We calibrate inertial measurement units for aircraft and survey firms, and build the test equipment for our own and our clients' laboratories.
We need a floor-standing three-axis gimbal turntable that holds a unit at any attitude and turns it at known rates.

1. Volume and cost: 20 tables a year, at most €120,000 each to make, without the control cabinet.
2. Test unit: up to 30 kg, within 250 × 250 × 220 mm, centre of mass 60 to 110 mm from its mounting face. It takes four M6 screws on a 170 mm square and two 6 mm pins 150 mm apart.
3. Motion: endless on all axes. From outer to inner, 200, 200 and 300°/s, and 100, 200 and 200°/s².
4. Duty: one axis at top rate all shift while the others hold any angle; also programmed runs with several axes at top rate.
5. Accuracy: axes square and angle readings true within 5 arcsec; mounting face flat within 0.03 mm.
6. Signals: forty lines of 3 A to the unit while it turns, ending in a 41-contact, shell 21 MIL-DTL-38999 connector.
7. Loading: unit 1.2 to 1.6 m above the floor. Each axis can be held by hand, and its drive must then be blocked. No frame may swing when power is off.
8. Room: everything that moves stays within a 1.9 m circle and below 2.2 m. Mass at most 1,400 kg. The floor has four M20 anchors on a 950 mm circle and isn't level.
9. Upkeep: indoors, 15 to 30 °C, no regreasing. Our technicians must reach every encoder and slip ring in place.
10. Electrical: wiring to IEC 60204-1. Our cabinet gives a 310 V link for drives and 12 V for sensors.
11. Maker: a general machine builder with turning, milling, grinding, sheet metal, welding and assembly, and suppliers for castings, forgings, extrusions, mouldings, printed parts, coatings and electronics.

**Design reasoning**

## What 5 arcsec and 30 kg ask for

Five arcsec is 24 µrad, or 2.4 µm at a radius of 100 mm. That rules on the drives, the encoders and how the axes are set square.

I expect about 100 kg on the inner axis with a full payload, 280 kg on the middle one and 660 kg on the outer one. These are estimates until the first table is weighed. The main loads are:

- Outer acceleration: 660 kg at a 0.45 m radius of gyration is 134 kg·m²; × 1.75 rad/s² = 234 N·m.
- Holding a 45° tilt at 200°/s: the middle frame's inertias differ by about 20 kg·m², so ½ × 20 × 3.49² = 122 N·m, all the time.
- Overturning: 350 N·m of middle drive reaction, with about 40 × 3.49² = 490 N·m of gyroscopic moment at right angles, gives 600. I take 700 N·m.

## A yoke and two closed frames

| Choice | Taken | Rejected, and why |
|---|---|---|
| Outer axis | vertical, under a U-shaped yoke | Level: 660 kg about 0.6 m ahead of the bearings is 3.9 kN·m, against 0.7 |
| Inner frame's support | both ends, in a closed middle frame | One end: 100 kg at 0.35 m is 343 N·m; 24 µrad would need 14 MN·m/rad from bearing and arm, more than I expect of them |
| Drive | torque motors on the axes | Gears: 2.4 µm of backlash at 100 mm spends the whole error |
| Large frames | aluminium sand castings | Solid: the middle frame needs a block of about 800 kg. Steel at equal walls is 2.9 times as heavy to accelerate |

At 20 a year, patterns can be shared over many castings. The cost aim therefore settles the fourth row.

## Nesting the frames

The inner frame's opening is 386 × 416 mm at its narrowest, which leaves room for hands and plugs round a 250 mm unit. With full balance stacks the inner set sweeps a radius of about 313 mm, inside a middle opening of 343 mm half width.

The middle frame's drive covers end 563 mm from the crossing at Ø312, so they sweep √(563² + 156²) = 584 mm. The yoke's floor rim lies 594 mm below the crossing, 10 mm clear. Beam and pedestal then put the crossing at 1,400 mm. The middle-axis covers reach 841 mm at Ø286, a sweep of 1.71 m.

## Three axes, four motors

| Axis | Estimated peak, several axes moving | Motor peak | Motor rated |
|---|---|---|---|
| Outer | 310 N·m | 425 | 170 |
| Middle, two motors | 192 N·m | 350 | 140 |
| Inner | 56 N·m | 77 | 30 |

There are no reducers. The middle drive's 122 N·m of holding torque sets its rating. The estimated rms torques in the hardest combined runs are 177, 160 and 39 N·m, which are above the ratings, so those runs must be short.

**Outer axis.** A hollow shaft hangs in a back-to-back pair of 180 mm bearings, with a floating 120 mm pair 236 mm lower. Overturning puts 700 / 0.236 = 3 kN on the lower pair. Peak torque gives about 1.2 MPa at the motor's keyway, so stiffness and the 66 mm slip ring inside set the diameters. Twelve M12 screws and an expansion sleeve rated at 6 kN·m join shaft and yoke.

**Middle axis.** Each end carries 1.4 kN of weight on a 100 mm bearing pair, and up to 490 / 1.116 = 0.4 kN of gyroscopic load. At 94 mm from the stub shaft's flange, 1.8 kN is 169 N·m, or 1.3 MPa in its Ø111/52 section.

**Inner axis.** It has the same bearing layout with 70 mm pairs, but only one motor. The encoder housing opposite its motor is steel, to balance the motor.

On the middle and inner axes, the encoder end is located and the other floats 1 mm each way. A metre of aluminium grows 0.46 mm in 20 K, so this is enough.

## Making the axes square and the angle true

A ground plate, 3.5 mm thick, lies under each arm housing. The feet are 1,074 mm apart, so 5 arcsec is 26 µm between the plates. They are reground at assembly until the middle axis is within 3 arcsec of square. Scraping two large castings would be slower. Nothing adjusts the inner axis to the middle one: its bearings are 780 mm apart, so the middle frame's boring must hold 19 µm, which is still to be shown.

Each encoder ring is Ø200. Up to three pilots with 0.04 mm of play each can put it 0.06 mm off centre, which one read head would see as 124 arcsec. Two opposed heads cancel this, and the ring is also clocked true.

The payload plate, its pads and their seats are ground, because any pad out of plane would bend the 14 mm plate.

## No swing with power off

Brakes would add mass to every axis, so the frames are balanced instead. Two steel bars balance the empty inner frame. Payloads are balanced with 3 mm plates on the bars: 32 plates of 0.44 kg at a mean lever of 156 mm give 21.5 N·m. A 30 kg unit with its centre 60 mm from the plate needs 30 × 9.81 × 0.056 = 16.5 N·m.

These plates go on in pairs, in steps of 1.1 to 1.5 N·m, and do nothing for a unit off centre: 30 kg only 5 mm off is 1.5 N·m. The inner frame's eight end pads therefore take 3 mm trim plates of 0.107 kg, centred 137 mm across the frame from the crossing, 245 mm along it and 118 mm square to the payload plate. One plate moves the balance by 0.14, 0.26 and 0.12 N·m in these directions. One lies on each pad from the start, where they cancel out. The set has 24, with longer screws for stacks of up to six on a pad: 30 kg lying 10 mm off centre is 2.94 N·m, which takes 21 of them at most.

A Ø12 hand bolt locks each axis. A 300 N push at 0.84 m loads the outer bolt, 303 mm from its axis, with 830 N. Across the 13 mm gap to its bush this bends it at about 65 MPa. A proximity switch lets the cabinet block the drives unless the bolt is drawn back.

## Materials and processes at 20 a year

| Pieces | Material | Process and what it asks |
|---|---|---|
| Yoke, arm housings, middle and inner frames, pedestal shoulders | A356 | Sand casting; 1.1° draft, stock on machined faces; all but the shoulders are cored and stress relieved |
| Pedestal, bearing carrier | Cast iron | Sand casting, relieved before the seats are ground |
| Outer shaft | 42CrMo4 | Turned from hollow bar, milled, seats ground |
| Stub shafts, sleeves, bearing caps, spacers, yoke adapter, thrust ring, outer rotor hub, encoder housing | C45 | Turned; bearing fits ground |
| Other motor housings, hubs, clamp rings, rotor caps and decks | 6061-T6 | Turned |
| Payload plate, pads, head brackets, hood | 6061-T6 | Milled; plate and its pads ground |
| Drive covers; floor cover, connector panels | 5052 | Spun from 2 mm; laser cut, panels bent |
| Skirts | DC01 | Laser cut and rolled |
| Floor plate, outer stator ring, fitting, balance and trim plates | S235 | Laser cut; fitting plates ground |
| Balance bars, trim weights | S235 | Milled |
| Blocks for lifting the table, not in the model | S235 | Sawn; handles welded on |
| Lock guide, bolt, bush | C45, 420, bronze | Milled; turned and hardened; turned |
| Slip ring arms, locating rings; nameplate; junction boards | 304; brass; FR4 | Laser cut; laser cut; etched |

Motors, bearings, locknuts, encoders, slip rings, connectors and levelling wedges are bought.

## Forty lines through three endless joints

The outer, middle and inner slip rings have 90, 66 and 46 ways. Motor power and user lines have separate jackets. Earth crosses each joint on two 10 A ways, since bearings are no earth path. The cables run inside the pedestal, yoke and middle frame. Keyed couplers at the slip rings let the three main units plug together.

## Building and reaching it

1. Set floor plate, studs and three wedges.
2. Build the pedestal on trestles: stator, shaft with main bearings, then rotor, carrier, encoder and slip ring from below.
3. Fit yoke, expansion sleeve and thrust ring.
4. Build both frames and arm housings on the bench, lock them, and lower them onto the yoke.
5. Couple the harness, level, balance from the inner axis outward and close the covers.

With the front skirt off, two pedestal windows lead to the outer encoder and slip ring. Spun covers open the other axes.

## Check against the brief

Point 4 is missed for long programmes: the model below doesn't have the larger motors that these would need, which wait for the buyer's answer.

1. **Volume, cost:** not costed; the sum must be set against €120,000 before release. Castings, ball bearings and catalogue motors serve the aim.
2. **Test unit:** met for room and interface; balance is met for a unit up to 10 mm off the plate's centre, to within one trim plate each way, at most 0.26 N·m. A centre more than 116 mm from the plate lies beyond the axis, and these stacks can't balance it.
3. **Motion:** endless turning is met. The motors are rated for the speeds; accelerations are to be tested.
4. **Duty:** one axis all shift is to be tested, with 122 of 140 N·m used in the middle drive. Several axes at top rate: short runs only, a shortfall for long programmes. How long must these last? Without a limit, the motors need ratings of at least 177, 160 and 39 N·m; at equal section the inner one would grow by 18 mm and its cover would hit the yoke's rim, so it must be wider instead. Its Ø222 housing has room for that in a cover of Ø386 inside.
5. **Accuracy:** to be tested on each table, at 15 and 30 °C. As it turns, a 30 kg unit centred 110 mm out puts 32 N·m on the 14 mm payload plate, whose tilt must be worked out before release.
6. **Signals:** forty lines and the specified connector, met; 3 A in all forty at once heats the 0.34 mm² cable with 40 × 3² × 0.051 = 18 W a metre, so its temperature and the slip rings' must be worked out, then tested.
7. **Loading:** 1,400 mm and locks, met; the interlock's switches are fitted, but the cabinet must act on them. Swing is to be tested, as friction must hold what the trim plates leave: up to 0.14 N·m across the inner frame, 0.26 along it and 0.12 square to the payload plate. On the middle axis it must also hold up to 0.32 N·m, half a step of the middle frame's trim weights. If it can't, both need finer steps.
8. **Room:** 1.71 m circle and 1,984 mm high, met. Mass is estimated at 1,150 kg and is to be weighed. Anchors are met: four Ø22 holes on 950 mm. Three wedges level the table, but their travel isn't shown: how far is the floor out of level?
9. **Upkeep:** the bearings are greased for life, but the grease's hours at up to 50 rpm must be set against the table's service life. What is that? Access is met under the drive covers; the reach of tools through the pedestal's windows is to be tested, and these enlarged if it falls short. Replacing the outer slip ring means lifting the table: it must drop 158 mm and ends 118 mm above the floor. Three S235 blocks, 100 mm cubes on 300 mm handles, come with the table for this. With the cabinet's plugs pulled, the frames locked, and the skirts and stud nuts off, the hoist lifts the table and the blocks are pushed onto the levelling wedges by their handles, so that hands stay clear of the foot. Set down on them, the table leaves the ring 118 + 100 − 158 = 60 mm to spare. Even 1,400 kg on one block is only 1.4 MPa, and each wedge bears 40 kN. The 190 mm studs still reach 11 mm into the foot, so it can't slide off. Nobody reaches under before the foot rests on all three blocks, and the hoist stays hooked on.
10. **Electrical:** supplies match. Wiring to IEC 60204-1 isn't shown yet: current ratings in the bundled cables and the slip rings' insulation at 310 V are to be worked out, and earth continuity is to be tested.
11. **Maker:** the processes match, except spinning the drive covers and hardening the lock bolts. Which suppliers can do these?

The 10 mm running gap also means that the table must work behind a fence.

design.py (build123d, millimetres) builds the pieces and their assembly, and ends with product, the parts list, where each made piece names the folder of its shop programs. Its other words: bodies: what moves as one, the first standing still; joins: how the copies of a body hold; joints: a tree, each at 0 in the pose drawn; holds_by: the pair that keeps a setting, or hand, or load; stops: copies that meet at the end of a range; followers: pushed along until they touch; cables: drawn only; order: each copy with the way it comes from, and how far; show: about six seconds of the product at work; yearly: how many are made in a year; spec: the ratings, loads, sizes and flows of such a product; drives: what moves each axis; tools: tool points with their payload. Part 1 of 4:

FILE: design.py
"""Three-axis position and rate turntable (vertical U-O-O) for testing inertial measurement units."""
import math
from collections import defaultdict
from dataclasses import dataclass, replace
from functools import cache

from build123d import *


# ---------------------------------------------------------------- standards
PITCH = {3: 0.5, 4: 0.7, 5: 0.8, 6: 1, 8: 1.25, 10: 1.5, 12: 1.75, 16: 2, 20: 2.5}  # ISO 261 coarse
CLEAR = {3: 3.4, 4: 4.5, 5: 5.5, 6: 6.6, 8: 9, 10: 11, 12: 13.5, 16: 18, 20: 22}  # ISO 273
CAP_HEAD = {3: 5.5, 4: 7, 5: 8.5, 6: 10, 8: 13, 10: 16, 12: 18}  # ISO 4762
HEX_KEY = {3: 2.5, 4: 3, 5: 4, 6: 5, 8: 6, 10: 8, 12: 10}
COUNTERBORE = {4: 8, 5: 10, 6: 11, 8: 15, 10: 18, 12: 20}  # DIN 974
SUNK_HEAD = 2.24  # ISO 10642, times the thread
DRILL_POINT = 140
EDGE, SHEET_EDGE = 0.5, 0.3  # lead-in on turned edges and break on cut edges that a hand meets; the break on thin sheet
SLOT_PLAY, SLOT_TRAVEL = 0.02, 2  # of a dowel in its slot, across and along
PLAY, TURNED_PLAY, WIDE_PLAY = 0.08, 0.15, 0.2  # come off the pilots that set no axis: ground, turned, and loose ones
AXIS_FIT = 0.005  # pilots that set an axis are ground to suit their measured bores, and go into the warmed casting
PILOT_FIT = 0.04  # pilots that centre an encoder's ring or a drive's housing: fine-turned or ground to IT7
CLAMP_GAP = 1  # under caps and clamp rings: more than a matched bearing pair or a lamination stack may be short
CLAMP_PLAY = 0.5  # round a clamp ring in a collar: the ring dishes as it is drawn down
ROTOR_STEP = 1  # a rotor's cap bears on the rotor or on its hub, never on both
LABYRINTH = 1  # on the diameter
DRAFT = 1.1  # of the sand castings
SLOPE = math.tan(math.radians(DRAFT))
STOCK, RIDGE = 4, 5.9  # on cast faces that are machined; at the parting, if they have draft
CAST_ROUND, CORE_ROUND = 4, 6  # cast inside corners that are drawn sharp want the pattern maker's fillet too


@dataclass
class Holes:
    """Like holes that go into a face. depth: of the full diameter or the thread; seat: a counterbore's diameter and depth."""
    face: Plane
    at: list
    d: float
    depth: float
    kind: str = "drill"
    through: bool = True
    seat: tuple = None
    sink: float = 0
    pitch: float = 0
    run_out: float = 0

    @property
    def drill(self):
        return round(self.d - {"drill": 0, "ream": 0.2, "tap": self.pitch}[self.kind], 1)

    @property
    def drilled(self):
        return self.depth + (0 if self.through else self.run_out)

    @property
    def places(self):
        """Where the screws' heads bear."""
        return [self.face.location * Pos(x, y, -self.seat[1] if self.seat else 0) for x, y in self.at]


def tapped(face, at, m, depth, through=False, pitch=0):
    return Holes(face, at, m, depth, "tap", through, pitch=pitch or PITCH[m], run_out=3 * (pitch or PITCH[m]))


def bolted(face, at, m, depth, sunk=0):
    return Holes(face, at, CLEAR[m], depth, seat=(COUNTERBORE[m], sunk) if sunk else None)


def countersunk(face, at, m, depth):
    return Holes(face, at, CLEAR[m], depth, sink=SUNK_HEAD * m)


def reamed(face, at, d, depth, through=False):
    return Holes(face, at, d, depth, "ream", through, run_out=2)


def slotted(face, at, centre, d, depth):
    """A blind slot for a dowel. It points at the centre that locates the piece, a pilot or another dowel, and so sets only the angle."""
    spot = face.from_local_coords(at)
    return Holes(Plane(spot, spot - face.from_local_coords(centre), face.z_dir), [(0, 0)], d + SLOT_PLAY, depth, "slot", False)


def hole_and_slot(face, at, d, depth):
    return [reamed(face, at[:1], d, depth), slotted(face, at[1], at[0], d, depth)]


def above(z):
    return Plane.XY.offset(z)


def below(z):
    return Plane((0, 0, z), (1, 0, 0), (0, 0, -1))


def polar(r, angle):
    return r * math.cos(math.radians(angle)), r * math.sin(math.radians(angle))


def radial(r, angle, z):
    return Plane((*polar(r, angle), z), (*polar(1, angle + 90), 0), (*polar(1, angle), 0))


def circle(d, count, start=0):
    return [polar(d / 2, start + 360 * k / count) for k in range(count)]


def corners(x, y):
    return [(x, y), (-x, y), (-x, -y), (x, -y)]


def both_sides(half):
    return half + [(-x, y) for x, y in half[::-1] if x]


def all_round(quarter):
    half = both_sides(quarter)
    return half + [(x, -y) for x, y in half[::-1] if y]


def stepped(*steps):
    """Half section from steps (diameter, from z, to z): up the outside, then down the bore."""
    return [(d / 2, z) for d, *ends in steps for z in ends]


# ---------------------------------------------------------------- axes
AXIS_Z = 1400  # crossing of the axes above the floor
MIDDLE_TILT, INNER_TURN = 50, -80
YOKE_AT = Pos(0, 0, AXIS_Z)
MIDDLE_AT = YOKE_AT * Rot(MIDDLE_TILT, 0, 0)
INNER_AT = MIDDLE_AT * Rot(0, INNER_TURN, 0)

# ---------------------------------------------------------------- yoke, about the crossing
YOKE_X, YOKE_Y, YOKE_BOTTOM, YOKE_SOLE_X, YOKE_HIP = 650, 232, -850, 418, -586
ARM_X, ARM_TOP, ARM_KNEE, FLOOR_X, FLOOR_Z = 472, -188, -428, 308, -606
BULGE_Y, BULGE_X, BULGE_ROOT_X = 288, 186, 236
YOKE_WALL, ARM_PLATE, ARM_LEDGE, ARM_PORT = 18, 40, 36, 90
WEB_Z, WEB, WEB_WINDOW = -400, 14, (90, 300)
WELL_D, WELL_FLOOR, WELL_PLATE, WELL_WINDOW, WELL_WINDOW_Z = 420, 36, 24, (220, 130), -720
RIM_Z, RIM_D, RIM_FOOT_D = -594, 524, 560
FLOOR_COVER_D, FLOOR_COVER_T, FLOOR_COVER_SCREWS = 470, 5, circle(446, 8)
NAMEPLATE, NAMEPLATE_Z, NAMEPLATE_ROUND = (205, 145, 1.5), -723, 5
HOOD, HOOD_Z, HOOD_ROUND = (120, 115, 12), -282, 8
HOOD_DUCT, HOOD_DUCT_DEPTH, HOOD_BROW, HOOD_RELIEF, HOOD_DUCT_ROUND = 80, 8, 12, 1.5, 9
HOOD_SCREWS, HAND_HOLE = corners(46, 46), 70
HOOD_FACE = Plane((-YOKE_X - (YOKE_Y - HOOD_DUCT / 2) * SLOPE, 0, HOOD_Z), (0, -1, 0), (-1, 0, 0))

# ---------------------------------------------------------------- arm housing: z outward from its inner face, y up
HOUSING_D, HOUSING_L, HOUSING_WAIST = 392, 130, 178
HOUSING_RIBS, HOUSING_RIB, HOUSING_RIB_X = (32, 98), 13, 208
HOUSING_WEB, HOUSING_ROOM_D, HOUSING_HUB_L, HOUSING_PORT = 18, 336, 110, 50
FOOT_X, FOOT_CHAMFER, FOOT_GAP, FOOT_POCKET_DEPTH, FOOT_POCKET_ROUND, FOOT_LEAD_IN = 221, 8, 1, 22, 11, 1  # let into the arm's top
SHIM_T = 3.5  # fitting plate under each foot
FOOT_T, POCKET_Z = FOOT_POCKET_DEPTH - SHIM_T, ARM_TOP - FOOT_POCKET_DEPTH
FOOT_Z = ARM_TOP - FOOT_T
FOOT_HOLLOW, FOOT_HOLLOW_AT = (76, 80, 76), (116, -142)
FOOT_SCREWS = [(side * HOUSING_RIB_X, z) for side in (1, -1) for z in (13, HOUSING_L / 2, HOUSING_L - 13)]
FOOT_DOWELS = [(side * 160, HOUSING_L / 2) for side in (1, -1)]
LIFT_M, LIFT_SEAT, LIFT_PLUG_L = 16, (36, 1), 16  # takes a DIN 580 eye of 700 kg: two under a spreader lift the gimbal or the whole table
HOUSING_FACES = [Plane((side * ARM_X, 0, 0), (0, side, 0), (side, 0, 0)) for side in (-1, 1)]

# ---------------------------------------------------------------- drive covers: diameter, length, end diameter, cone length
MIDDLE_COVER, INNER_COVER = (372, 237, 286, 64), (390, 171, 312, 47)
COVER_T, COVER_BEND, COVER_SEAM, COVER_SPIGOT, COVER_PLAY = 2, 4, 2, 20, 0.4
COVER_SCREW_Z, COVER_SCREW_ANGLES = 9, (45, 135, 225, 315)

# ---------------------------------------------------------------- middle frame: x along the middle axis, y along the inner
MIDDLE_X, MIDDLE_Y, MIDDLE_Z, MIDDLE_CREST = 438, 386, 144, 166
MIDDLE_OUTLINE = all_round([(MIDDLE_X, 315), (364, MIDDLE_Y)])
MIDDLE_GAP_X, MIDDLE_GAP_Y = 346, 304
MIDDLE_OPENING = all_round([(MIDDLE_GAP_X, 251), (293, MIDDLE_GAP_Y)])
CREST_Y, RAMP_Y = 92, 134
BOSS_D, BOSS_COLLAR_D, BOSS_COLLAR_Y = 410, 394, 390
BOSS_RIBS, BOSS_RIB, BOSS_RIB_X = (323, 365), 15, 292
BOSS_Y = BOSS_COLLAR_Y + COVER_SPIGOT
MIDDLE_WALL, MIDDLE_PAD_X, MIDDLE_PAD_D, MIDDLE_PAD_T = 13, 444, 190, 32
BEAM_WINDOW, BEAM_WINDOW_ROUND = (200, 290), 20
BOSS_PORT_X, BOSS_PORT = 150, 54

# ---------------------------------------------------------------- inner frame: y along its axis, z toward the payload plate
INNER_X, INNER_Y, INNER_Z, INNER_CORNER = 260, 280, 115, 33
INNER_OUTLINE = all_round([(INNER_X, INNER_Y - INNER_CORNER), (INNER_X - INNER_CORNER, INNER_Y)])
INNER_GAP_X, INNER_GAP_Y = 195, 210
INNER_WALL, INNER_LINING, INNER_FACE_WALL = 13, 8, 16
INNER_PAD_Y, INNER_PAD_D, INNER_PAD_T = 284, 150, 28
CORE_HOLE, CORE_HOLES_X, CORE_HOLES_Y = 60, 120, 130
PAD_T, PAD_SEAT_Z, PAD_SEAT_X, PAD_GAP = 6, 110, 257, 0.2
PAD_TOP = PAD_SEAT_Z + PAD_T
PAD_L, PAD_Y, PAD_HOLE_Y = 90, 111, 28
PLATE_PAD, PLATE_PAD_X, PLATE_PAD_SCREW_X = (68, PAD_L), 229, 243
END_PAD, END_PAD_AT, END_PAD_HOLES = (66, 70), (137, 245), (21, 19)
SIDE_PAD, SIDE_PAD_SCREWS = (2 * PAD_SEAT_Z - 2 * PAD_GAP, PAD_L), corners(78, PAD_HOLE_Y)
PLATE, PLATE_ROUND, PLATE_SCREW_X, PLATE_GRID = (460, 320, 14), 4, 209, corners(115, 54)
PLATE_SCREWS = corners(PLATE_SCREW_X, PAD_Y - PAD_HOLE_Y) + corners(PLATE_SCREW_X, PAD_Y + PAD_HOLE_Y)
PLATE_DOWELS, PLATE_DOWEL_BOSS = corners(PLATE_SCREW_X, PAD_Y)[::2], (26, 19)
DATUM_PINS, DATUM_D, DATUM_L, DATUM_IN, DATUM_PLAY = circle(150, 2), 6, 14, 8, 0.02  # square to the inner axis, for a hole and a slot in the test piece
INSERT_D, INSERT_PITCH, INSERT_L = 8, 1, 8
# The bars balance the empty frame. A payload is balanced by plates on them, 0.6 N m each, out of a set of 32 with screws to suit:
# that covers 30 kg with its centre 50 or more off the payload plate. Only the plates in use are drawn
BALANCE_BAR, BALANCE_BAR_X, BALANCE_PLATE_T, BALANCE_PLATES, BALANCE_SCREWS = (312, 60, 16), 226, 3, 2, circle(100, 2)
# Trim plates on the eight end pads do the rest, in all three directions, and balance units off centre. One on each pad is drawn, out of a set of 24 with screws to suit
TRIM_PLATE = (*END_PAD, BALANCE_PLATE_T)
TRIM_WEIGHT, TRIM_PLACES, TRIM_ANGLES = (36, 100, 22), range(30, 360, 60), (30, 330)  # balance the middle axis
IMU, IMU_SCREWS, IMU_FOOT, IMU_NOTCH = (190, 190, 160), corners(85, 85), 10, 18
IMU_FINS, IMU_FIN_PITCH, IMU_GROOVE, IMU_LID = 15, 10, 5, 6
IMU_SOCKETS, IMU_SOCKET_Z, IMU_SEAM = (-28, 28), 80, 0.8

# ---------------------------------------------------------------- pedestal, about the floor
SHELL_D, SHELL_TOP_D, SHELL_TOP, SHELL_EAVE, SHELL_SEAM_ANGLE, SHELL_SEAM = 902, 798, 537, 493, 20, 1
SHOULDER_T, SHOULDER_HOLE_D, SHOULDER_LIP = 8, 500, 16
SHOULDER_SCREWS = [polar(325, angle) for angle in (15, 125, 165)]  # each comes clear as the yoke is turned
SKIRT_T, SKIRT_BOTTOM, SKIRT_SCREW_Z, SKIRT_SCREW_ANGLES = 2, 26, 100, (4, 45, 135, 176)
FLOOR_PLATE_D, FLOOR_PLATE_HOLE, FLOOR_PLATE_T, ANCHORS = 1000, 560, 20, circle(950, 4, 45)
WEDGE, WEDGE_R, WEDGE_ANGLES = (110, 100, 60), 370, (30, 150, 270)
WEDGE_LUG, WEDGE_SCREWS = (26, 10), [(-68, -35), (-68, 35)]
STUD_R, STUD_SPREAD, STUD_L, WASHER_T = 400, 10, 190, 3  # the studs still reach into the foot when it stands on 100 mm blocks on the wedges
STUDS = [polar(STUD_R, angle + side * STUD_SPREAD) for angle in WEDGE_ANGLES for side in (1, -1)]
EYE_ANGLES = (55, 125, 235, 305)
BASE_Z = FLOOR_PLATE_T + WEDGE[2]
BASE_D, BASE_TOP, BODY_D, BODY_WALL = SHELL_D - 2 * SKIRT_T, 116, 700, 22
DECK_Z, DECK_T, LEDGE_D, LEDGE_Z = 505, 32, 520, SHELL_TOP - SHOULDER_T
NECK_D, BARREL_D, BARREL_FOOT_D, BARREL_Z, BARREL_BORE = 310, 370, 424, 198, 360
BODY_RIBS, BODY_RIB = 6, 18
PANEL, PANEL_T, PANEL_BEND, PANEL_FOOT, PANEL_R, PANEL_ANGLES = (140, 100), 3, 4, 44, 438, (79, 101)
PANEL_SOCKETS, PANEL_EARTH, PANEL_SCREWS = [(-32, 46), (32, 46)], [(0, 80)], [(-56, 30), (56, 30)]
PANEL_WINDOW, PANEL_WINDOW_Z, FOOT_EARTH = (124, 76), 172, (-40, 57)
SERVICE_WINDOW, SERVICE_WINDOW_Z, SERVICE_WINDOW_ROUND, SERVICE_ANGLES = (220, 170), 220, 40, (210, 330)  # to encoder, board and slip ring
SOCKET_D, SOCKET_FLANGE, SOCKET_T, SOCKET_FRONT, SOCKET_BACK = 32, 40, 3, 20, 14  # MIL-DTL-38999 shell 21
SOCKET_SCREWS, SOCKET_HOLE = corners(15.9, 15.9), 33
PLUG_D, PLUG_L, PLUG_GRIP = 40, 44, 12

# ---------------------------------------------------------------- cable fittings
USER_LINE = 13  # 40 x 0.34 mm2, PTFE
PATCH_LINE = 8  # 12 x 0.34 mm2, the lines that this test piece uses
MOTOR_LINE = 7  # 4 x 0.75 + 2 x 0.14 mm2
OUTER_MOTOR_LINE = 9  # 4 x 1.5 + 2 x 0.14 mm2
ENCODER_LINE = 5  # 10 x 0.14 mm2
THIN_LINE = 3.5  # 4 x 0.14 mm2 for the lock switches, or an earth lead of 2.5 mm2
DATA_TRUNK = 16  # 40 x 0.34 + 28 x 0.14 mm2, screened in groups
POWER_TRUNK = 13  # 9 x 0.75 + 1.5 + 6 x 0.14 mm2
# Keyed couplers at the slip rings, by cable: name, body, length. Their halves pass the shafts' bores, the grommets and the ports.
COUPLERS = {USER_LINE: ("User", 25, 100), MOTOR_LINE: ("Motor", 19, 90), ENCODER_LINE: ("Encoder", 14, 80), THIN_LINE: ("Switch", 10, 60)}
FAN_R, FAN_LANE_R, SHORT_POST, COLLAR_CLIP_Z = 70, 15, 25, -19
# Each lead's cable and angle round its shaft: in the yoke's well, in the middle frame's left beam, and under the left and the far cover.
WELL_LEADS = {"user": (USER_LINE, 80), "inner motor": (MOTOR_LINE, 125), "locks": (THIN_LINE, 170), "middle encoder": (ENCODER_LINE, 215),
              "right motor": (MOTOR_LINE, 260), "outer lock": (THIN_LINE, 305), "left motor": (MOTOR_LINE, 350), "inner encoder": (ENCODER_LINE, 35)}
BEAM_LEADS = {"user": (USER_LINE, -90), "inner encoder": (ENCODER_LINE, -45), "inner lock": (THIN_LINE, -135), "middle lock": (THIN_LINE, 0), "inner motor": (MOTOR_LINE, 90)}
LEFT_LEADS = {"user": (USER_LINE, -90), "inner motor": (MOTOR_LINE, -56), "locks": (THIN_LINE, -34), "inner encoder": (ENCODER_LINE, -124)}
FAR_LEADS = {"user": (USER_LINE, -90), "inner lock": (THIN_LINE, -130)}
FAR_CLIP_ANGLE, LINING_CLIP, LINING_EARTH = -68, (40, -12), (65, -15)
GLANDS = {"Cable gland": (16, 7, 19, 23, (4.5, 10)), "Trunk gland": (25, 8, 29, 28, (11, 17))}  # thread, its length, flats, height, cables
GLAND_ROW, GLAND_PITCH, GLAND_SPREAD = ("Cable gland", "Trunk gland", "Trunk gland", "Cable gland"), 1.5, 4.6
GLAND_Z = BASE_TOP + PANEL_SOCKETS[0][1]
GROMMET_WALL, GROMMET_L, GROMMET_FLANGE_D, GROMMET_SQUEEZE = 2, 40, 59, 0.4
CLIP_W, CLIP_T, CLIP_LEG, CLIP_HOLE, CLIP_SHUT = 10, 1.2, 8, 4.4, 2.6
LUGS = {4: (4.3, 8, 1.6, 18, 4.2, 7), 6: (6.4, 10, 1.7, 23, 5.5, 8)}  # by thread: hole, palm's width and thickness, length, tube, crimp
SPRING_WASHERS = {4: (4.1, 7.6, 0.9), 6: (6.1, 11.8, 1.6)}  # DIN 127 B
CARRIER_EARTH, WELL_EARTH, BEAM_EARTH, DECK_EARTH = (150, 45), (86, 78), (70, 160), (128, 135)  # radius, angle

# ---------------------------------------------------------------- encoder deck, alike on all axes: z outward from it
RING_D, RING_BORE, RING_Z, RING_T, RING_SCREWS = 200, 170, 10, 10, circle(184, 6)
RING_TOP, RING_SEAT_D, RING_SEAT_T = RING_Z + RING_T, 198, 8
HEAD, HEAD_GAP = (17, 36, 16), 0.8
HEAD_R = RING_D / 2 + HEAD_GAP + HEAD[0] / 2
HEAD_SCREWS = [(0, -9), (0, 9)]
FITTING_R, FITTING_SCREWS = 122, [(0, -26), (0, 26)]
HEAD_Z = RING_Z + (RING_T - HEAD[2]) / 2  # the head's window, at half its height, faces the middle of the scale
BRACKET, BRACKET_NOSE, BRACKET_FENCE = (32, 66, HEAD_Z), 19, 8
BOARD, BOARD_HOLES, BOARD_POST = (80, 32, 1.6), corners(35, 11), 10
BOARD_HEAD_PLUGS, BOARD_LINE_PLUG = [(19, 9), (-19, 9)], (14, -8)
POST, ARM_T, ARM_PIN_R, ARM_END, ARM_SLOT = 40, 3, 65, 9, (11, 7.4)
SLIP_FLANGE_T, SLIP_TAB, SLIP_TAB_GAP, SLIP_OUTLET_Z, SLIP_END = 4, (16, 6), 1, 50, 58
MOTOR_PLUG_D, MOTOR_PLUG_PITCH, MOTOR_PLUG_THREAD, MOTOR_PLUG_HIGH, MOTOR_PLUG_LONG = 16, 1.5, 10, 23, 50

# ---------------------------------------------------------------- stow lock: x along the bolt from the guide's nose, z off its seat
LOCK_L, LOCK_W, LOCK_H, LOCK_AXIS, LOCK_STANDOFF = 100, 26, 29, 17, 8
LOCK_FOOT, LOCK_FOOT_CORNER = (LOCK_L, 64, 8), 18
LOCK_SEAT, LOCK_SEAT_L, LOCK_SEAT_CUT, LOCK_SEAT_ROUND = 2, LOCK_L + 1, (88, 24), 11  # milled in the set-up of the shaft's pilot
LOCK_SCREWS = [(x - LOCK_L / 2 - 9, y) for x, y in corners(16, 23)]
BOLT_D, BOLT_L, BOLT_PLAY, BOLT_NOSE, BOLT_TRAVEL = 12, 94, 0.05, 2, 24
HANDLE_X, HANDLE_L, HANDLE_IN, HANDLE_SLOT = -62, 30, 4, (BOLT_TRAVEL + 6, 6.4)
DETENT_X, DETENT_GROOVE, DETENT_L, DETENT_BALL, DETENT_STROKE = -12, 1.5, 9, 2.5, 0.8
SENSOR_X, SENSOR_L, SENSOR_GAP, SENSOR_PORT = -90, 30, 0.6, 17  # the bolt's tail leaves the switch before its nose reaches the bush
SENSOR_NUT = (8, 13, 4)  # ISO 4035
SENSOR_ROOM = (18, 17)  # in the guide's tail: keeps its steel out of the 12 across that a flush M8 switch needs free before its face
BUSH_D, BUSH_L, BUSH_PRESS, BUSH_PLAY = 18, 16, 0.06, 0.5
LOCK_R = MIDDLE_CREST - LOCK_SEAT + LOCK_AXIS
MIDDLE_LOCK_FACE = Plane((LOCK_STANDOFF - ARM_X, 0, MIDDLE_CREST - LOCK_SEAT), (-1, 0, 0), (0, 0, 1))
OUTER_LOCK_FACE = Plane((0, BULGE_Y - LOCK_SEAT, YOKE_BOTTOM - LOCK_STANDOFF), (0, 0, -1), (0, 1, 0))
OUTER_LOCK_AT = (0, BULGE_Y - LOCK_SEAT + LOCK_AXIS)
INNER_LOCK_STANDOFF = 13  # leaves its switch free in the frame's opening
INNER_LOCK_FACE = Plane((0, INNER_LOCK_STANDOFF - MIDDLE_GAP_Y, LOCK_SEAT - INNER_Z), (0, -1, 0), (0, 0, -1))
INNER_LOCK_AT = circle(2 * (INNER_Z - LOCK_SEAT + LOCK_AXIS), 2, 90)  # payload plate down and up

# ---------------------------------------------------------------- drives of the middle and inner axes
SPIGOT_L, SPACER_L, SEAT_L, SLEEVE_FLANGE_T, SLEEVE_LIP = 8, 16, 56, 12, 10
CAP_SPIGOT, CAP_T, DECK_D, STATOR_RING_T, STATOR_RIM, AIR_GAP = 4, 10, 290, 12, 4, 1
END_TURNS, MOTOR_BASE_T, MOTOR_PILOT_L, HUB_FLOOR, HUB_WALL, HUB_COLLAR = (16, 8), 10, 5, 14, 16, 8
MOTOR_WALL, WINDING_RIM, MOTOR_SLOTS, MOTOR_POLES = 16, 6, 24, 22
DOWEL_D, DOWEL_L, DOWEL_IN, THREAD_RELIEF = 8, 20, 12, 2.5
DOWEL_OUT = DOWEL_L - DOWEL_IN + 1  # blind, so that the dowel is captive
LONG_DOWEL_L = 26  # through a pad or a fitting plate
LONG_DOWEL_OUT = LONG_DOWEL_L - DOWEL_IN + 1
FLOAT = CLAMP_GAP  # each way, of a bearing pair in its sleeve; at the encoder's end two rings fill it, and a third holds the cap off the sleeve
MIDDLE_DECK_T, DECK_SCREWS, COLLAR_L, ENCODER_HOUSING_D = 10, circle(277, 8, 22.5), 30, 226


@dataclass
class Drive:
    """One end of an axis: z runs outward from the face of the frame that it turns."""
    name: str
    bearing: tuple  # bore, outside, width
    nut: tuple  # thread, pitch, outside, height, slots' width and depth
    motor: tuple  # outside, air gap, bore, stack
    slip_ring: tuple  # body, length, flange
    seat_z: float  # face of the casting that carries the sleeve
    flange_d: float
    flange_t: float
    flange_m: int
    spigot_d: float
    bore: float
    hub_m: int
    stator_m: int
    plug: tuple  # angle round the housing, and turn of its elbow
    deck_rise: float  # from the stack to the encoder deck
    cover: tuple

    def __post_init__(self):
        d, outside, width = self.bearing
        self.shoulder_d, self.abutment_d, self.locating_d, self.pilot_d = d + 11, outside - 13, outside - 1, d - 6
        self.sleeve_d, self.cap_d, self.sleeve_flange_d, self.hub_d = outside + 30, outside + 32, outside + 76, outside + 84
        self.housing_d = self.motor[0] + 2 * MOTOR_WALL
        self.face_z = self.seat_z + SLEEVE_FLANGE_T
        self.nut_z = self.face_z - CAP_SPIGOT
        self.bearing_z = self.nut_z - 2 * width - SPACER_L
        self.thread_end = self.nut_z + self.nut[3] + 2
        self.end_z = self.thread_end + 12
        self.stack_z = self.face_z + 40
        self.stack_end = self.stack_z + self.motor[3]
        self.deck_z = self.stack_end + self.deck_rise
        self.plug_face = radial(self.housing_d / 2, self.plug[0], self.stack_z - 14)
        self.plug_at = self.plug_face.location * Rot(0, 0, self.plug[1])
        flange_circle, hub_circle = self.flange_d - 3 * self.flange_m, (self.pilot_d + self.bore) / 2
        self.flange_screws, self.flange_dowel = circle(flange_circle, 8, 22.5), circle(flange_circle, 1)
        self.hub_screws, self.hub_dowel = circle(hub_circle, 6, 30), circle(hub_circle, 1)
        self.cap_screws, self.housing_screws, self.sleeve_screws = circle(outside + 16, 6, 30), circle(outside + 54, 6), circle(outside + 54, 3, 30)
        self.stator_screws, self.rotor_screws = circle(self.motor[0] + MOTOR_WALL, 6, 30), circle(self.motor[2] - HUB_WALL, 6, 30)
        self.threads = [(d, self.nut[1], self.nut_z, self.thread_end)]
        self.cover_spigot_d = self.cover[0] - 2 * COVER_T - COVER_PLAY


MIDDLE = Drive("Middle", bearing=(100, 150, 24), nut=(100, 2, 130, 18, 10, 4), motor=(230, 171, 140, 110), slip_ring=(45, 186, 74),
               seat_z=ARM_X - MIDDLE_PAD_X + HOUSING_HUB_L, flange_d=180, flange_t=20, flange_m=10, spigot_d=72, bore=52, hub_m=8, stator_m=5, plug=(-145, 180), deck_rise=27, cover=MIDDLE_COVER)
INNER = Drive("Inner", bearing=(70, 110, 20), nut=(70, 2, 92, 14, 8, 3.5), motor=(190, 137, 110, 60), slip_ring=(32, 140, 60),
              seat_z=BOSS_Y - INNER_PAD_Y, flange_d=132, flange_t=16, flange_m=8, spigot_d=56, bore=36, hub_m=6, stator_m=6, plug=(-90, 0), deck_rise=STATOR_RING_T, cover=INNER_COVER)
INNER_FAR = replace(INNER, motor=(*INNER.motor[:3], 24))  # no motor: a short hub leaves room for encoder and slip ring
MIDDLE_FACES = [Plane((side * MIDDLE_PAD_X, 0, 0), (0, side, 0), (side, 0, 0)) for side in (-1, 1)]
INNER_FACES = [Plane((0, side * INNER_PAD_Y, 0), (0, 0, side), (0, side, 0)) for side in (-1, 1)]

# ---------------------------------------------------------------- drive of the outer axis, about the floor
MAIN_BEARING, LOWER_BEARING = (180, 250, 33), (120, 165, 22)
MAIN_NUT, HUB_NUT, LOWER_NUT = (180, 3, 210, 27, 16, 5), (130, 2, 155, 21, 12, 5), (120, 2, 145, 20, 12, 5)
# DIN 5406 tab washers: bore, ring, over the tabs, thickness, inner tab's width and depth
MAIN_WASHER, HUB_WASHER, LOWER_WASHER = (180, 200, 222, 2.5, 20, 5.6), (130, 145, 161, 2, 14, 4.6), (120, 135, 151, 2, 14, 4.6)
OUTER_MOTOR, OUTER_SLIP_RING = (310, 231, 190, 80), (66, 158, 134)
SOLE_Z = AXIS_Z + YOKE_BOTTOM
OUTER_FLANGE_D, OUTER_FLANGE_T, OUTER_SHOULDER_D, OUTER_ABUTMENT_D, OUTER_BORE = 250, 25, 194, 236, 72
OUTER_FLANGE_SCREWS, OUTER_FLANGE_DOWEL = circle(220, 12, 15), circle(220, 1)
MAIN_TOP = DECK_Z - CAP_SPIGOT
MAIN_Z = MAIN_TOP - 2 * MAIN_BEARING[2] - SPACER_L
MAIN_LIP, OUTER_CAP_D, OUTER_CAP_SCREWS = 14, 294, circle(274, 8, 22.5)
HUB_SEAT_D, OUTER_STACK_Z = 140, 296
STATOR_SHOULDER, WINDING_ROOM_D = 8, 318  # the shoulder is bored; the cored room above it stands well off the end turns
OUTER_STACK_END = OUTER_STACK_Z + OUTER_MOTOR[3]
HUB_TOP = OUTER_STACK_END + HUB_COLLAR
KEY, KEY_SEAT, KEY_Z = (20, 12, 50), 7.5, 344  # DIN 6885 A
LOWER_Z, LOWER_SHOULDER_D, OUTER_PILOT_D, OUTER_END = 202, 127, 112, 170
LOWER_TOP = LOWER_Z + 2 * LOWER_BEARING[2]
OUTER_THREADS = [(nut[0], nut[1], z, z - washer[3] - nut[3] - 1)
                 for nut, washer, z in ((MAIN_NUT, MAIN_WASHER, MAIN_Z), (HUB_NUT, HUB_WASHER, OUTER_STACK_Z), (LOWER_NUT, LOWER_WASHER, LOWER_Z))]
OUTER_HUB_SCREWS, OUTER_ROTOR_SCREWS, OUTER_STATOR_SCREWS = circle(92, 6, 30), circle(176, 6, 30), circle(330, 8, 22.5)
OUTER_ROTOR_RING_BORE, OUTER_ROTOR_RING_T, OUTER_STATOR_RING_D, OUTER_STATOR_RING_T = 163, 16, 356, 20
CARRIER_Z, CARRIER_D, CARRIER_SPIGOT, CARRIER_HUB_D, CARRIER_RELIEF_D = 176, 416, 5, 210, 178
CARRIER_TOP, CARRIER_SCREWS, CARRIER_PLUG = LOWER_TOP + 2, circle(390, 8, 22.5), (-100, -110)
CARRIER_PILOT_D, OUTER_DECK = BARREL_BORE - AXIS_FIT, below(CARRIER_Z)
DRIP_D, DRIP_BORE, DRIP_LIP = 176, 170, 12  # a cup on the encoder hub keeps the bearings' oil off the scale
EXPANDER, THRUST_D, THRUST_SPIGOT, THRUST_GAP, THRUST_T, THRUST_SCREWS = (120, 134, 24), 192, 8, 2, 26, circle(166, 8)
ADAPTER_D, ADAPTER_L, ADAPTER_FLANGE_D, ADAPTER_FLANGE_T, ADAPTER_SCREWS = 246, 46, 296, 18, circle(272, 12)
ADAPTER_RECESS_D, THRUST_Z = ADAPTER_FLANGE_D + 2, ADAPTER_L + THRUST_GAP
EXPANDER_Z = THRUST_Z - THRUST_SPIGOT - EXPANDER[2]

BOTTOM = (Align.CENTER, Align.CENTER, Align.MIN)
TOP = (Align.CENTER, Align.CENTER, Align.MAX)
FAR = 2000


# ================================================================ features
def cutter(section):
    return Solid.revolve(Face(Wire.make_polygon([(r, 0, z) for r, z in section])), 360, Axis.Z)


def slot_cutter(h):
    with BuildPart() as tool:
        for wide, depth, taper in ((h.d, h.depth, 0), (h.d + 2 * EDGE, 2 * EDGE, 45)):
            with BuildSketch(below(0)):
                SlotCenterToCenter(SLOT_TRAVEL, wide)
            extrude(amount=depth, taper=taper)
    return tool.part.moved(h.face.location)


def cut(*patterns):
    """Drills, taps, reams, sinks and slots the holes in the part that is being built."""
    tools = [slot_cutter(h) for h in patterns if h.kind == "slot"]
    for h in (h for h in patterns if h.kind != "slot"):
        r, mouth = h.d / 2, [(h.d / 2, 0)]
        if h.seat:
            mouth = [(h.seat[0] / 2, 0), (h.seat[0] / 2, -h.seat[1]), (r, -h.seat[1])]
        if h.sink:
            mouth = [(h.sink / 2, 0), (r, r - h.sink / 2)]
        if h.through:
            end = [(r, -h.depth - 1), (0, -h.depth - 1)]
        else:
            point = h.drill / 2 / math.tan(math.radians(DRILL_POINT / 2))
            end = [(r, -h.depth), (h.drill / 2, -h.depth), (h.drill / 2, -h.drilled), (0, -h.drilled - point)]
        tool = cutter([(0, 1), (mouth[0][0], 1), *dict.fromkeys(mouth[not h.sink:] + end)])
        tools += [tool.moved(h.face.location * Pos(x, y)) for x, y in h.at]
    if tools:
        add(tools, mode=Mode.SUBTRACT)


def seat(face, d, depth, lead_in=EDGE):
    """A flat-bottomed bore with its lead-in."""
    section = dict.fromkeys([(0, 0), (d / 2 + lead_in, 0), (d / 2, -lead_in), (d / 2, -depth), (0, -depth)])
    add(cutter(section).moved(face.location), mode=Mode.SUBTRACT)


def outline(plane, points, grow=0, radius=0):
    if sum(a[0] * b[1] - a[1] * b[0] for a, b in zip(points, points[1:] + points[:1])) < 0:
        points = points[::-1]
    with BuildSketch(plane) as sketch:
        Polygon(*points, align=None)
        if grow:
            offset(amount=grow, kind=Kind.INTERSECTION)
        if radius:
            fillet(sketch.vertices(), radius)
    return sketch.sketch


def discs(plane, d, at=((0, 0),), bore=0):
    with BuildSketch(plane) as sketch:
        with Locations(*at):
            Circle(d / 2)
            if bore:
                Circle(bore / 2, mode=Mode.SUBTRACT)
    return sketch.sketch


def oblongs(plane, size, at=((0, 0),), radius=0):
    with BuildSketch(plane) as sketch:
        with Locations(*at):
            RectangleRounded(*size[:2], radius) if radius else Rectangle(*size[:2])
    return sketch.sketch


def hexagon(plane, across):
    with BuildSketch(plane) as sketch:
        RegularPolygon(across / 2, 6, major_radius=False)
    return sketch.sketch


def chamfered(section):
    """The half section with a lead-in on every square outside corner."""
    points = []
    for a, b, c in zip(section[-1:] + section, section, section[1:] + section[:1]):
        come, go = (Vector(b) - Vector(a)).normalized(), (Vector(c) - Vector(b)).normalized()
        if b[0] and come.cross(go).Z > 0.99:
            points += [(b[0] - EDGE * come.X, b[1] - EDGE * come.Y), (b[0] + EDGE * go.X, b[1] + EDGE * go.Y)]
        else:
            points.append(b)
    return points


def relief(d, pitch, root, tip):
    """Groove at the root of a locknut's thread: diameter, from z, to z. It reaches 2 under what the nut clamps."""
    way = math.copysign(1, tip - root)
    return d - 1.5 * pitch, *sorted((root - 2 * way, root + (THREAD_RELIEF * pitch - 2) * way))


@dataclass
class Turned:
    section: list
    holes: tuple = ()
    threads: tuple = ()


def turned(piece):
    with BuildPart() as part:
        revolve(outline(Plane.XZ, chamfered(piece.section)), Axis.Z)
        for thread in piece.threads:
            d, z0, z1 = relief(*thread)
            extrude(discs(above(z0), thread[0] + 1, bore=d), z1 - z0, mode=Mode.SUBTRACT)
        cut(*piece.holes)
    return part.part


def tangent(r, x, y, side):
    """Where a line from (x, y) touches a circle about the origin."""
    return polar(r, math.degrees(math.atan2(y, x) + side * math.acos(r / math.hypot(x, y))))


def rib_root(plane, rib):
    """Section of the blends on both sides of a rib that stands on the plane's x axis."""
    with BuildSketch(plane) as sketch:
        with Locations((0, CORE_ROUND / 2 - 1)):
            Rectangle(rib + 2 * CORE_ROUND - 4, CORE_ROUND)
        with Locations(*both_sides([(rib / 2 + CORE_ROUND - 1, CORE_ROUND - 0.5)])):
            Circle(CORE_ROUND, mode=Mode.SUBTRACT)
    return sketch.sketch


def off_parting(part, axis):
    return part.edges().filter_by_position(axis, 1, FAR)


def face_at(part, z):
    return part.faces().filter_by(Plane.XY).filter_by_position(Axis.Z, z - 0.01, z + 0.01).sort_by(SortBy.AREA)[-1]


def under(spots, holes):
    return [tuple((spot * Pos(x, y)).position)[:2] for spot in spots for x, y in holes.at]


def cover_screws(d, z, depth, kind):
    return [kind(radial(d / 2, angle, z), [(0, 0)], 5, depth) for angle in COVER_SCREW_ANGLES]


def slip_screws(slip_ring):
    return circle(slip_ring[2] - 12, 4, 22.5)


def side_spots(deck, r, angles=(0, 180)):
    return [deck * Rot(0, 0, angle) * Pos(r, 0) for angle in angles]


def deck_holes(face, depth, through):
    """Two read head brackets at the sides, the slip ring arm above, the junction board below."""
    sides = [(side * FITTING_R, y) for side in (1, -1) for _, y in FITTING_SCREWS]
    return [tapped(face, sides + [(y, FITTING_R) for _, y in FITTING_SCREWS], 4, depth, through),
            tapped(face, [(x, y - FITTING_R) for x, y in BOARD_HOLES], 3, depth, through)]


def clip_centre(d):
    """Where the cable lies in a P-clip whose screw is at the origin."""
    return -CLIP_LEG - d / 2, 0, CLIP_T + d / 2


def fan_spot(line, angle, post=0):
    """Of the clip for a coupler that points away from a shaft's mouth."""
    return Rot(0, 0, angle - 90) * Pos(-clip_centre(COUPLERS[line][1])[0], FAN_R, post)


def fan_holes(leads, earth):
    return [*(tuple(fan_spot(*lead).position)[:2] for lead in leads.values()), polar(*earth)]


def collar_face(v, line, angle):
    """Of the clip for a coupler that lies along a drive's housing."""
    x, _, z = clip_centre(COUPLERS[line][1])
    return radial(DECK_D / 2, angle - math.degrees(math.atan2(x, DECK_D / 2 + z)), v.deck_z + COLLAR_CLIP_Z)


def sleeve_seat_holes(drive, face):
    return [tapped(face, drive.housing_screws, 8, 21), tapped(face, drive.sleeve_screws, 6, 13)]


def lock_holes(face, wall, port):
    return [tapped(face, LOCK_SCREWS, 6, wall - LOCK_SEAT, True), Holes(face, [(SENSOR_X, 0)], SENSOR_PORT, port - LOCK_SEAT)]


def lock_seat(face):
    nose = Plane(face.location * Plane.YZ.location)
    extrude(oblongs(nose, LOCK_SEAT_CUT, [(0, LOCK_SEAT_CUT[1] / 2)], LOCK_SEAT_ROUND), -LOCK_SEAT_L, mode=Mode.SUBTRACT)


def shaft_seat_holes(drive, face):
    return [tapped(face, drive.flange_screws, drive.flange_m, 2 * drive.flange_m + 3), reamed(face, drive.flange_dowel, DOWEL_D, DOWEL_IN)]


# ================================================================ pedestal
PANEL_FACES = [radial(PANEL_R, angle, BASE_TOP) for angle in PANEL_ANGLES]
GLAND_ANGLES = [angle + side * GLAND_SPREAD for angle in PANEL_ANGLES for side in (-1, 1)]
GLAND_FACES = [radial(BODY_D / 2 - (GLAND_Z - GLANDS[name][2] / 2 - BASE_TOP) * SLOPE, angle, GLAND_Z) for name, angle in zip(GLAND_ROW, GLAND_ANGLES)]
WEDGE_SPOTS = [Rot(0, 0, angle) * Pos(WEDGE_R, 0, FLOOR_PLATE_T) for angle in WEDGE_ANGLES]
WEDGE_HOLES = bolted(above(WEDGE_LUG[1]), WEDGE_SCREWS, 10, WEDGE_LUG[1])
FLOOR_PLATE_HOLES = [bolted(above(FLOOR_PLATE_T), ANCHORS, 20, FLOOR_PLATE_T), tapped(above(FLOOR_PLATE_T), STUDS, 16, FLOOR_PLATE_T, True),
                     tapped(above(FLOOR_PLATE_T), under(WEDGE_SPOTS, WEDGE_HOLES), 10, FLOOR_PLATE_T, True)]
SHELL_HALVES = [Rot(0, 0, SHELL_SEAM_ANGLE), Rot(0, 0, SHELL_SEAM_ANGLE + 180)]
PEDESTAL_HOLES = [
    tapped(above(DECK_Z), OUTER_CAP_SCREWS, 8, 18),
    tapped(above(LEDGE_Z), [tuple((half * Pos(x, y)).position)[:2] for half in SHELL_HALVES for x, y in SHOULDER_SCREWS], 6, 14),
    tapped(below(OUTER_STACK_Z + CLAMP_GAP), OUTER_STATOR_SCREWS, 8, 16),
    tapped(below(BARREL_Z), CARRIER_SCREWS, 10, 22)]
PEDESTAL_FOOT_HOLES = [
    bolted(above(BASE_TOP), STUDS, 16, BASE_TOP - BASE_Z),
    tapped(above(BASE_TOP), [polar(STUD_R, angle) for angle in EYE_ANGLES], 20, BASE_TOP - BASE_Z, True),
    tapped(above(BASE_TOP), [tuple(face.from_local_coords((x, 0, -z)))[:2] for face in PANEL_FACES for x, z in (*PANEL_SCREWS, FOOT_EARTH)], 6, 12),
    *[tapped(radial(BASE_D / 2, SHELL_SEAM_ANGLE + half + angle, SKIRT_SCREW_Z), [(0, 0)], 6, 12) for half in (0, 180) for angle in SKIRT_SCREW_ANGLES],
    *[tapped(face, [(0, 0)], GLANDS[name][0], BODY_WALL, True, GLAND_PITCH) for name, face in zip(GLAND_ROW, GLAND_FACES)]]


def make_floor_plate():
    with BuildPart() as plate:
        extrude(discs(Plane.XY, FLOOR_PLATE_D, bore=FLOOR_PLATE_HOLE), FLOOR_PLATE_T)
        cut(*FLOOR_PLATE_HOLES)
        chamfer([e for e in face_at(plate, FLOOR_PLATE_T).edges() if round(2 * e.radius) in (FLOOR_PLATE_D, FLOOR_PLATE_HOLES[0].d)], EDGE)
    return plate.part


def body_r(z):
    return BODY_D / 2 - (z - BASE_TOP) * SLOPE


def pedestal_blank():
    sole, foot, ledge, rim = BASE_Z - STOCK, BASE_TOP + STOCK, LEDGE_Z + STOCK, BASE_D / 2 + STOCK
    with BuildPart() as blank:
        revolve(outline(Plane.XZ, [(0, sole), (rim, sole), (rim - (foot - sole) * SLOPE, foot), (body_r(foot), foot), (body_r(ledge), ledge),
                                   (LEDGE_D / 2, ledge), (LEDGE_D / 2 - 12, DECK_Z - 2), (NECK_D / 2 + 6, DECK_Z - 2),
                                   (NECK_D / 2, DECK_Z + STOCK), (0, DECK_Z + STOCK)]), Axis.Z)
        fillet(blank.edges().filter_by(GeomType.CIRCLE).filter_by_position(Axis.Z, foot - 1, foot + 1).sort_by(SortBy.RADIUS)[0], CORE_ROUND)
    return blank.part


def pedestal_core():
    """The hollow round the motor barrel, between its ribs, the barrel's rough bore, and the service windows."""
    roof, sole, step = DECK_Z - DECK_T, BASE_Z - STOCK, OUTER_STACK_Z + 20
    with BuildPart() as core:
        with BuildSketch(Plane.XZ) as section:
            Polygon((0, sole), (body_r(sole) - BODY_WALL, sole), (body_r(roof) - BODY_WALL, roof), (NECK_D / 2, roof), (NECK_D / 2, MAIN_Z + 16),
                    (BARREL_D / 2, MAIN_Z - MAIN_LIP), (BARREL_D / 2, step + 10), (BARREL_FOOT_D / 2, step - 20), (BARREL_FOOT_D / 2, BARREL_Z - STOCK),
                    *stepped((BARREL_BORE - 2 * STOCK, BARREL_Z - STOCK, OUTER_STACK_Z - STOCK),
                             (OUTER_MOTOR[0] - 2 * STOCK, OUTER_STACK_Z - STOCK, OUTER_STACK_END - STOCK),
                             (OUTER_MOTOR[0] - 2 * (STATOR_RIM + STOCK), OUTER_STACK_END - STOCK, OUTER_STACK_END + STATOR_SHOULDER),
                             (WINDING_ROOM_D, OUTER_STACK_END + STATOR_SHOULDER, MAIN_Z - MAIN_LIP),
                             (OUTER_ABUTMENT_D, MAIN_Z - MAIN_LIP, MAIN_Z - STOCK), (MAIN_BEARING[1] - 2 * STOCK, MAIN_Z - STOCK, DECK_Z + STOCK)),
                    (0, DECK_Z + STOCK), align=None)
            fillet([v for v in section.vertices() if v.X > OUTER_CAP_D / 2 and v.Y > (step if v.X > WINDING_ROOM_D / 2 + 1 else HUB_TOP + 1)], CORE_ROUND)
        revolve(axis=Axis.Z)
        with BuildSketch(above(BARREL_Z + 30)):
            with PolarLocations(BODY_D / 4, BODY_RIBS):
                Rectangle(BODY_D / 2, BODY_RIB)
            Circle(BARREL_D / 2 - 1, mode=Mode.SUBTRACT)
        extrude(amount=DECK_Z - BARREL_Z - 30, mode=Mode.SUBTRACT)
        for angle in SERVICE_ANGLES:
            extrude(oblongs(radial(BODY_D / 2, angle, SERVICE_WINDOW_Z), SERVICE_WINDOW, radius=SERVICE_WINDOW_ROUND), -3 * BODY_WALL)
    return core.part


BASE_LAND_D = BODY_D + 36  # the foot is faced outside this

def make_pedestal():
    with BuildPart() as body:
        add(pedestal_blank())
        add(pedestal_core(), mode=Mode.SUBTRACT)
        extrude(discs(above(BASE_Z), BASE_D), LEDGE_Z - BASE_Z, mode=Mode.INTERSECT)
        extrude(discs(above(BASE_TOP), FAR, bore=BASE_LAND_D), 2 * STOCK, mode=Mode.SUBTRACT)
        extrude(discs(above(DECK_Z), BARREL_D), 2 * STOCK, mode=Mode.SUBTRACT)
        extrude(discs(below(BARREL_Z), BARREL_FOOT_D + STOCK), 2 * STOCK, mode=Mode.SUBTRACT)
        seat(above(DECK_Z), MAIN_BEARING[1], DECK_Z - MAIN_Z)
        seat(below(BARREL_Z), BARREL_BORE, OUTER_STACK_Z + CLAMP_GAP - BARREL_Z)
        seat(below(OUTER_STACK_Z + CLAMP_GAP), OUTER_MOTOR[0], OUTER_MOTOR[3] - CLAMP_GAP)
        seat(below(OUTER_STACK_END), OUTER_MOTOR[0] - 2 * STATOR_RIM, STATOR_SHOULDER + 1, lead_in=0)
        seat(Plane((*OUTER_LOCK_AT, LEDGE_Z)), BUSH_D, BUSH_L)
        cut(*PEDESTAL_HOLES, *PEDESTAL_FOOT_HOLES)
    return body.part


SHOULDER_LIP_Z = SHELL_EAVE - SHOULDER_LIP
SHOULDER_HOLES = [countersunk(above(SHELL_TOP), SHOULDER_SCREWS, 6, SHOULDER_T)]
SHOULDER_LOCK_HOLE = Holes(above(SHELL_TOP), [polar(OUTER_LOCK_AT[1], 90 - SHELL_SEAM_ANGLE)], BUSH_D, SHOULDER_T)


def shoulder_blank():
    lip = BASE_D / 2 - SHELL_SEAM
    with BuildPart() as shoulder:
        with BuildSketch(Plane.XZ) as section:
            Polygon((lip - SHOULDER_T, SHOULDER_LIP_Z), (lip - 0.5, SHOULDER_LIP_Z), (lip, SHELL_EAVE - 3), (SHELL_D / 2, SHELL_EAVE - 3),
                    (SHELL_D / 2 - 0.1, SHELL_EAVE), (SHELL_TOP_D / 2, SHELL_TOP), (SHOULDER_HOLE_D / 2 + 1, SHELL_TOP), (SHOULDER_HOLE_D / 2, LEDGE_Z),
                    (SHELL_TOP_D / 2 - 3, LEDGE_Z), (lip - SHOULDER_T - 0.5, SHELL_EAVE - 1), align=None)
            fillet([v for v in section.vertices() if abs(v.X - SHELL_TOP_D / 2) < 4], 2 * CORE_ROUND)
        revolve(axis=Axis.Z, revolution_arc=180)
        split(bisect_by=Plane((0, SHELL_SEAM, 0), z_dir=(0, 1, 0)))
    return shoulder.part


def make_front_shoulder():
    with BuildPart() as shoulder:
        add(shoulder_blank())
        cut(*SHOULDER_HOLES)
    return shoulder.part


def make_rear_shoulder():
    with BuildPart() as shoulder:
        add(shoulder_blank())
        cut(*SHOULDER_HOLES, SHOULDER_LOCK_HOLE)
    return shoulder.part


SKIRT_TOP, SKIRT_GAP_ANGLE = SHELL_EAVE - 4.5, math.degrees(2 * SHELL_SEAM / SHELL_D)
SKIRT_HOLES = [bolted(radial(SHELL_D / 2, angle, SKIRT_SCREW_Z), [(0, 0)], 6, SKIRT_T) for angle in SKIRT_SCREW_ANGLES]
WINDOW_ANGLES = [angle - SHELL_SEAM_ANGLE for angle in PANEL_ANGLES]


def skirt(windows):
    with BuildPart() as sheet:
        section = stepped((SHELL_D, SKIRT_BOTTOM, SKIRT_TOP), (BASE_D, SKIRT_TOP, SKIRT_BOTTOM))
        revolve(outline(Plane.XZ.rotated((0, 0, SKIRT_GAP_ANGLE)), section), Axis.Z, 180 - 2 * SKIRT_GAP_ANGLE)
        for angle in windows:
            extrude(oblongs(radial(SHELL_D / 2, angle, PANEL_WINDOW_Z), PANEL_WINDOW, radius=CORE_ROUND), 10, both=True, mode=Mode.SUBTRACT)
        chamfer(sheet.faces().sort_by(SortBy.AREA)[-1].edges(), SHEET_EDGE)
        cut(*SKIRT_HOLES)
    return sheet.part


def make_front_skirt():
    return skirt([])


def make_rear_skirt():
    return skirt(WINDOW_ANGLES)


PANEL_FOOT_HOLES = bolted(Plane((0, PANEL_T, 0), (1, 0, 0), (0, 1, 0)), PANEL_SCREWS, 6, PANEL_T)
PANEL_HOLES = [tapped(Plane.XY, [(x + u, y + v) for x, y in PANEL_SOCKETS for u, v in SOCKET_SCREWS], 3, PANEL_T, True),
               bolted(Plane.XY, PANEL_EARTH, 6, PANEL_T)]


def make_connector_panel():
    with BuildPart() as panel:
        with BuildSketch(Plane.YZ) as section:
            Polygon((0, 0), (0, -PANEL_FOOT), (PANEL_T, -PANEL_FOOT), (PANEL_T, -PANEL_T), (PANEL[1], -PANEL_T), (PANEL[1], 0), align=None)
            fillet(section.vertices().sort_by_distance((PANEL_T, -PANEL_T))[0], PANEL_BEND)
            fillet(section.vertices().sort_by_distance((0, 0))[0], PANEL_BEND + PANEL_T)
        extrude(amount=PANEL[0] / 2, both=True)
        extrude(discs(Plane.XY, SOCKET_HOLE, PANEL_SOCKETS), -PANEL_T, mode=Mode.SUBTRACT)
        cut(PANEL_FOOT_HOLES, *PANEL_HOLES)
    return panel.part


# ================================================================ outer axis
OUTER_SHAFT = Turned(
    stepped((OUTER_PILOT_D - PILOT_FIT, OUTER_END, OUTER_THREADS[2][3]), (LOWER_BEARING[0], OUTER_THREADS[2][3], LOWER_TOP),
            (LOWER_SHOULDER_D, LOWER_TOP, OUTER_THREADS[1][3]), (HUB_NUT[0], OUTER_THREADS[1][3], OUTER_STACK_Z + 2),
            (HUB_SEAT_D - PLAY, OUTER_STACK_Z + 2, HUB_TOP), (MAIN_BEARING[0] - 10, HUB_TOP, OUTER_THREADS[0][3]),
            (MAIN_BEARING[0], OUTER_THREADS[0][3], MAIN_TOP), (OUTER_SHOULDER_D, MAIN_TOP, SOLE_Z - OUTER_FLANGE_T),
            (OUTER_FLANGE_D, SOLE_Z - OUTER_FLANGE_T, SOLE_Z), (EXPANDER[0] - PLAY, SOLE_Z, SOLE_Z + ADAPTER_L), (OUTER_BORE, SOLE_Z + ADAPTER_L, OUTER_END)),
    [tapped(above(SOLE_Z), OUTER_FLANGE_SCREWS, 12, OUTER_FLANGE_T, True), reamed(above(SOLE_Z), OUTER_FLANGE_DOWEL, DOWEL_D, DOWEL_IN),
     tapped(below(OUTER_END), OUTER_HUB_SCREWS, 8, 18)], OUTER_THREADS)
KEY_FACE = Plane((HUB_SEAT_D / 2 - KEY_SEAT, 0, KEY_Z), (0, 0, 1), (1, 0, 0))
TAB_SLOTS = [(Plane((bore / 2 - deep - WIDE_PLAY, 0, (start + end) / 2), (0, 0, 1), (1, 0, 0)), (end - start + wide + 3, wide + 0.5))
             for (bore, *_, wide, deep), start, end in ((MAIN_WASHER, HUB_TOP, MAIN_Z), (HUB_WASHER, LOWER_TOP, OUTER_STACK_Z), (LOWER_WASHER, OUTER_END, LOWER_Z))]
KEYWAY_TO = HUB_SEAT_D / 2 - KEY_SEAT + KEY[1] + 0.4
OUTER_BEARING_CAP = Turned(
    stepped((MAIN_BEARING[1] - WIDE_PLAY, MAIN_TOP, DECK_Z + CLAMP_GAP), (OUTER_CAP_D, DECK_Z + CLAMP_GAP, DECK_Z + CAP_T),
            (OUTER_SHOULDER_D + LABYRINTH, DECK_Z + CAP_T, DECK_Z), (OUTER_ABUTMENT_D, DECK_Z, MAIN_TOP)),
    [bolted(above(DECK_Z + CAP_T), OUTER_CAP_SCREWS, 8, CAP_T)])
OUTER_ROTOR_HUB = Turned(
    stepped((OUTER_MOTOR[2] - TURNED_PLAY, OUTER_STACK_Z, OUTER_STACK_END), (OUTER_MOTOR[2] + HUB_WALL, OUTER_STACK_END, HUB_TOP), (HUB_SEAT_D, HUB_TOP, OUTER_STACK_Z)),
    [tapped(below(OUTER_STACK_Z), OUTER_ROTOR_SCREWS, 6, 12)])
OUTER_ROTOR_RING = Turned(
    stepped((OUTER_MOTOR[2] + HUB_WALL, 0, OUTER_ROTOR_RING_T), (OUTER_ROTOR_RING_BORE, OUTER_ROTOR_RING_T, ROTOR_STEP), (OUTER_MOTOR[2] + 2, ROTOR_STEP, 0)),
    [bolted(above(OUTER_ROTOR_RING_T), OUTER_ROTOR_SCREWS, 6, OUTER_ROTOR_RING_T)])
OUTER_STATOR_RING_HOLES = [bolted(above(OUTER_STATOR_RING_T), OUTER_STATOR_SCREWS, 8, OUTER_STATOR_RING_T)]
ENCODER_HUB_FLOOR = CARRIER_Z - OUTER_END
ENCODER_HUB = Turned(
    stepped((DRIP_D, -DRIP_LIP, RING_Z - RING_SEAT_T), (RING_SEAT_D, RING_Z - RING_SEAT_T, RING_Z), (RING_BORE - PILOT_FIT, RING_Z, RING_TOP),
            (OUTER_SLIP_RING[0] + 0.5, RING_TOP, ENCODER_HUB_FLOOR), (OUTER_PILOT_D, ENCODER_HUB_FLOOR, ENCODER_HUB_FLOOR - SPIGOT_L),
            (DRIP_BORE, ENCODER_HUB_FLOOR - SPIGOT_L, -DRIP_LIP)),
    [bolted(above(RING_TOP), OUTER_HUB_SCREWS, 8, RING_TOP - ENCODER_HUB_FLOOR, 9), tapped(above(RING_Z), RING_SCREWS, 4, RING_SEAT_T, True),
     tapped(above(RING_TOP), slip_screws(OUTER_SLIP_RING), 4, 10)])
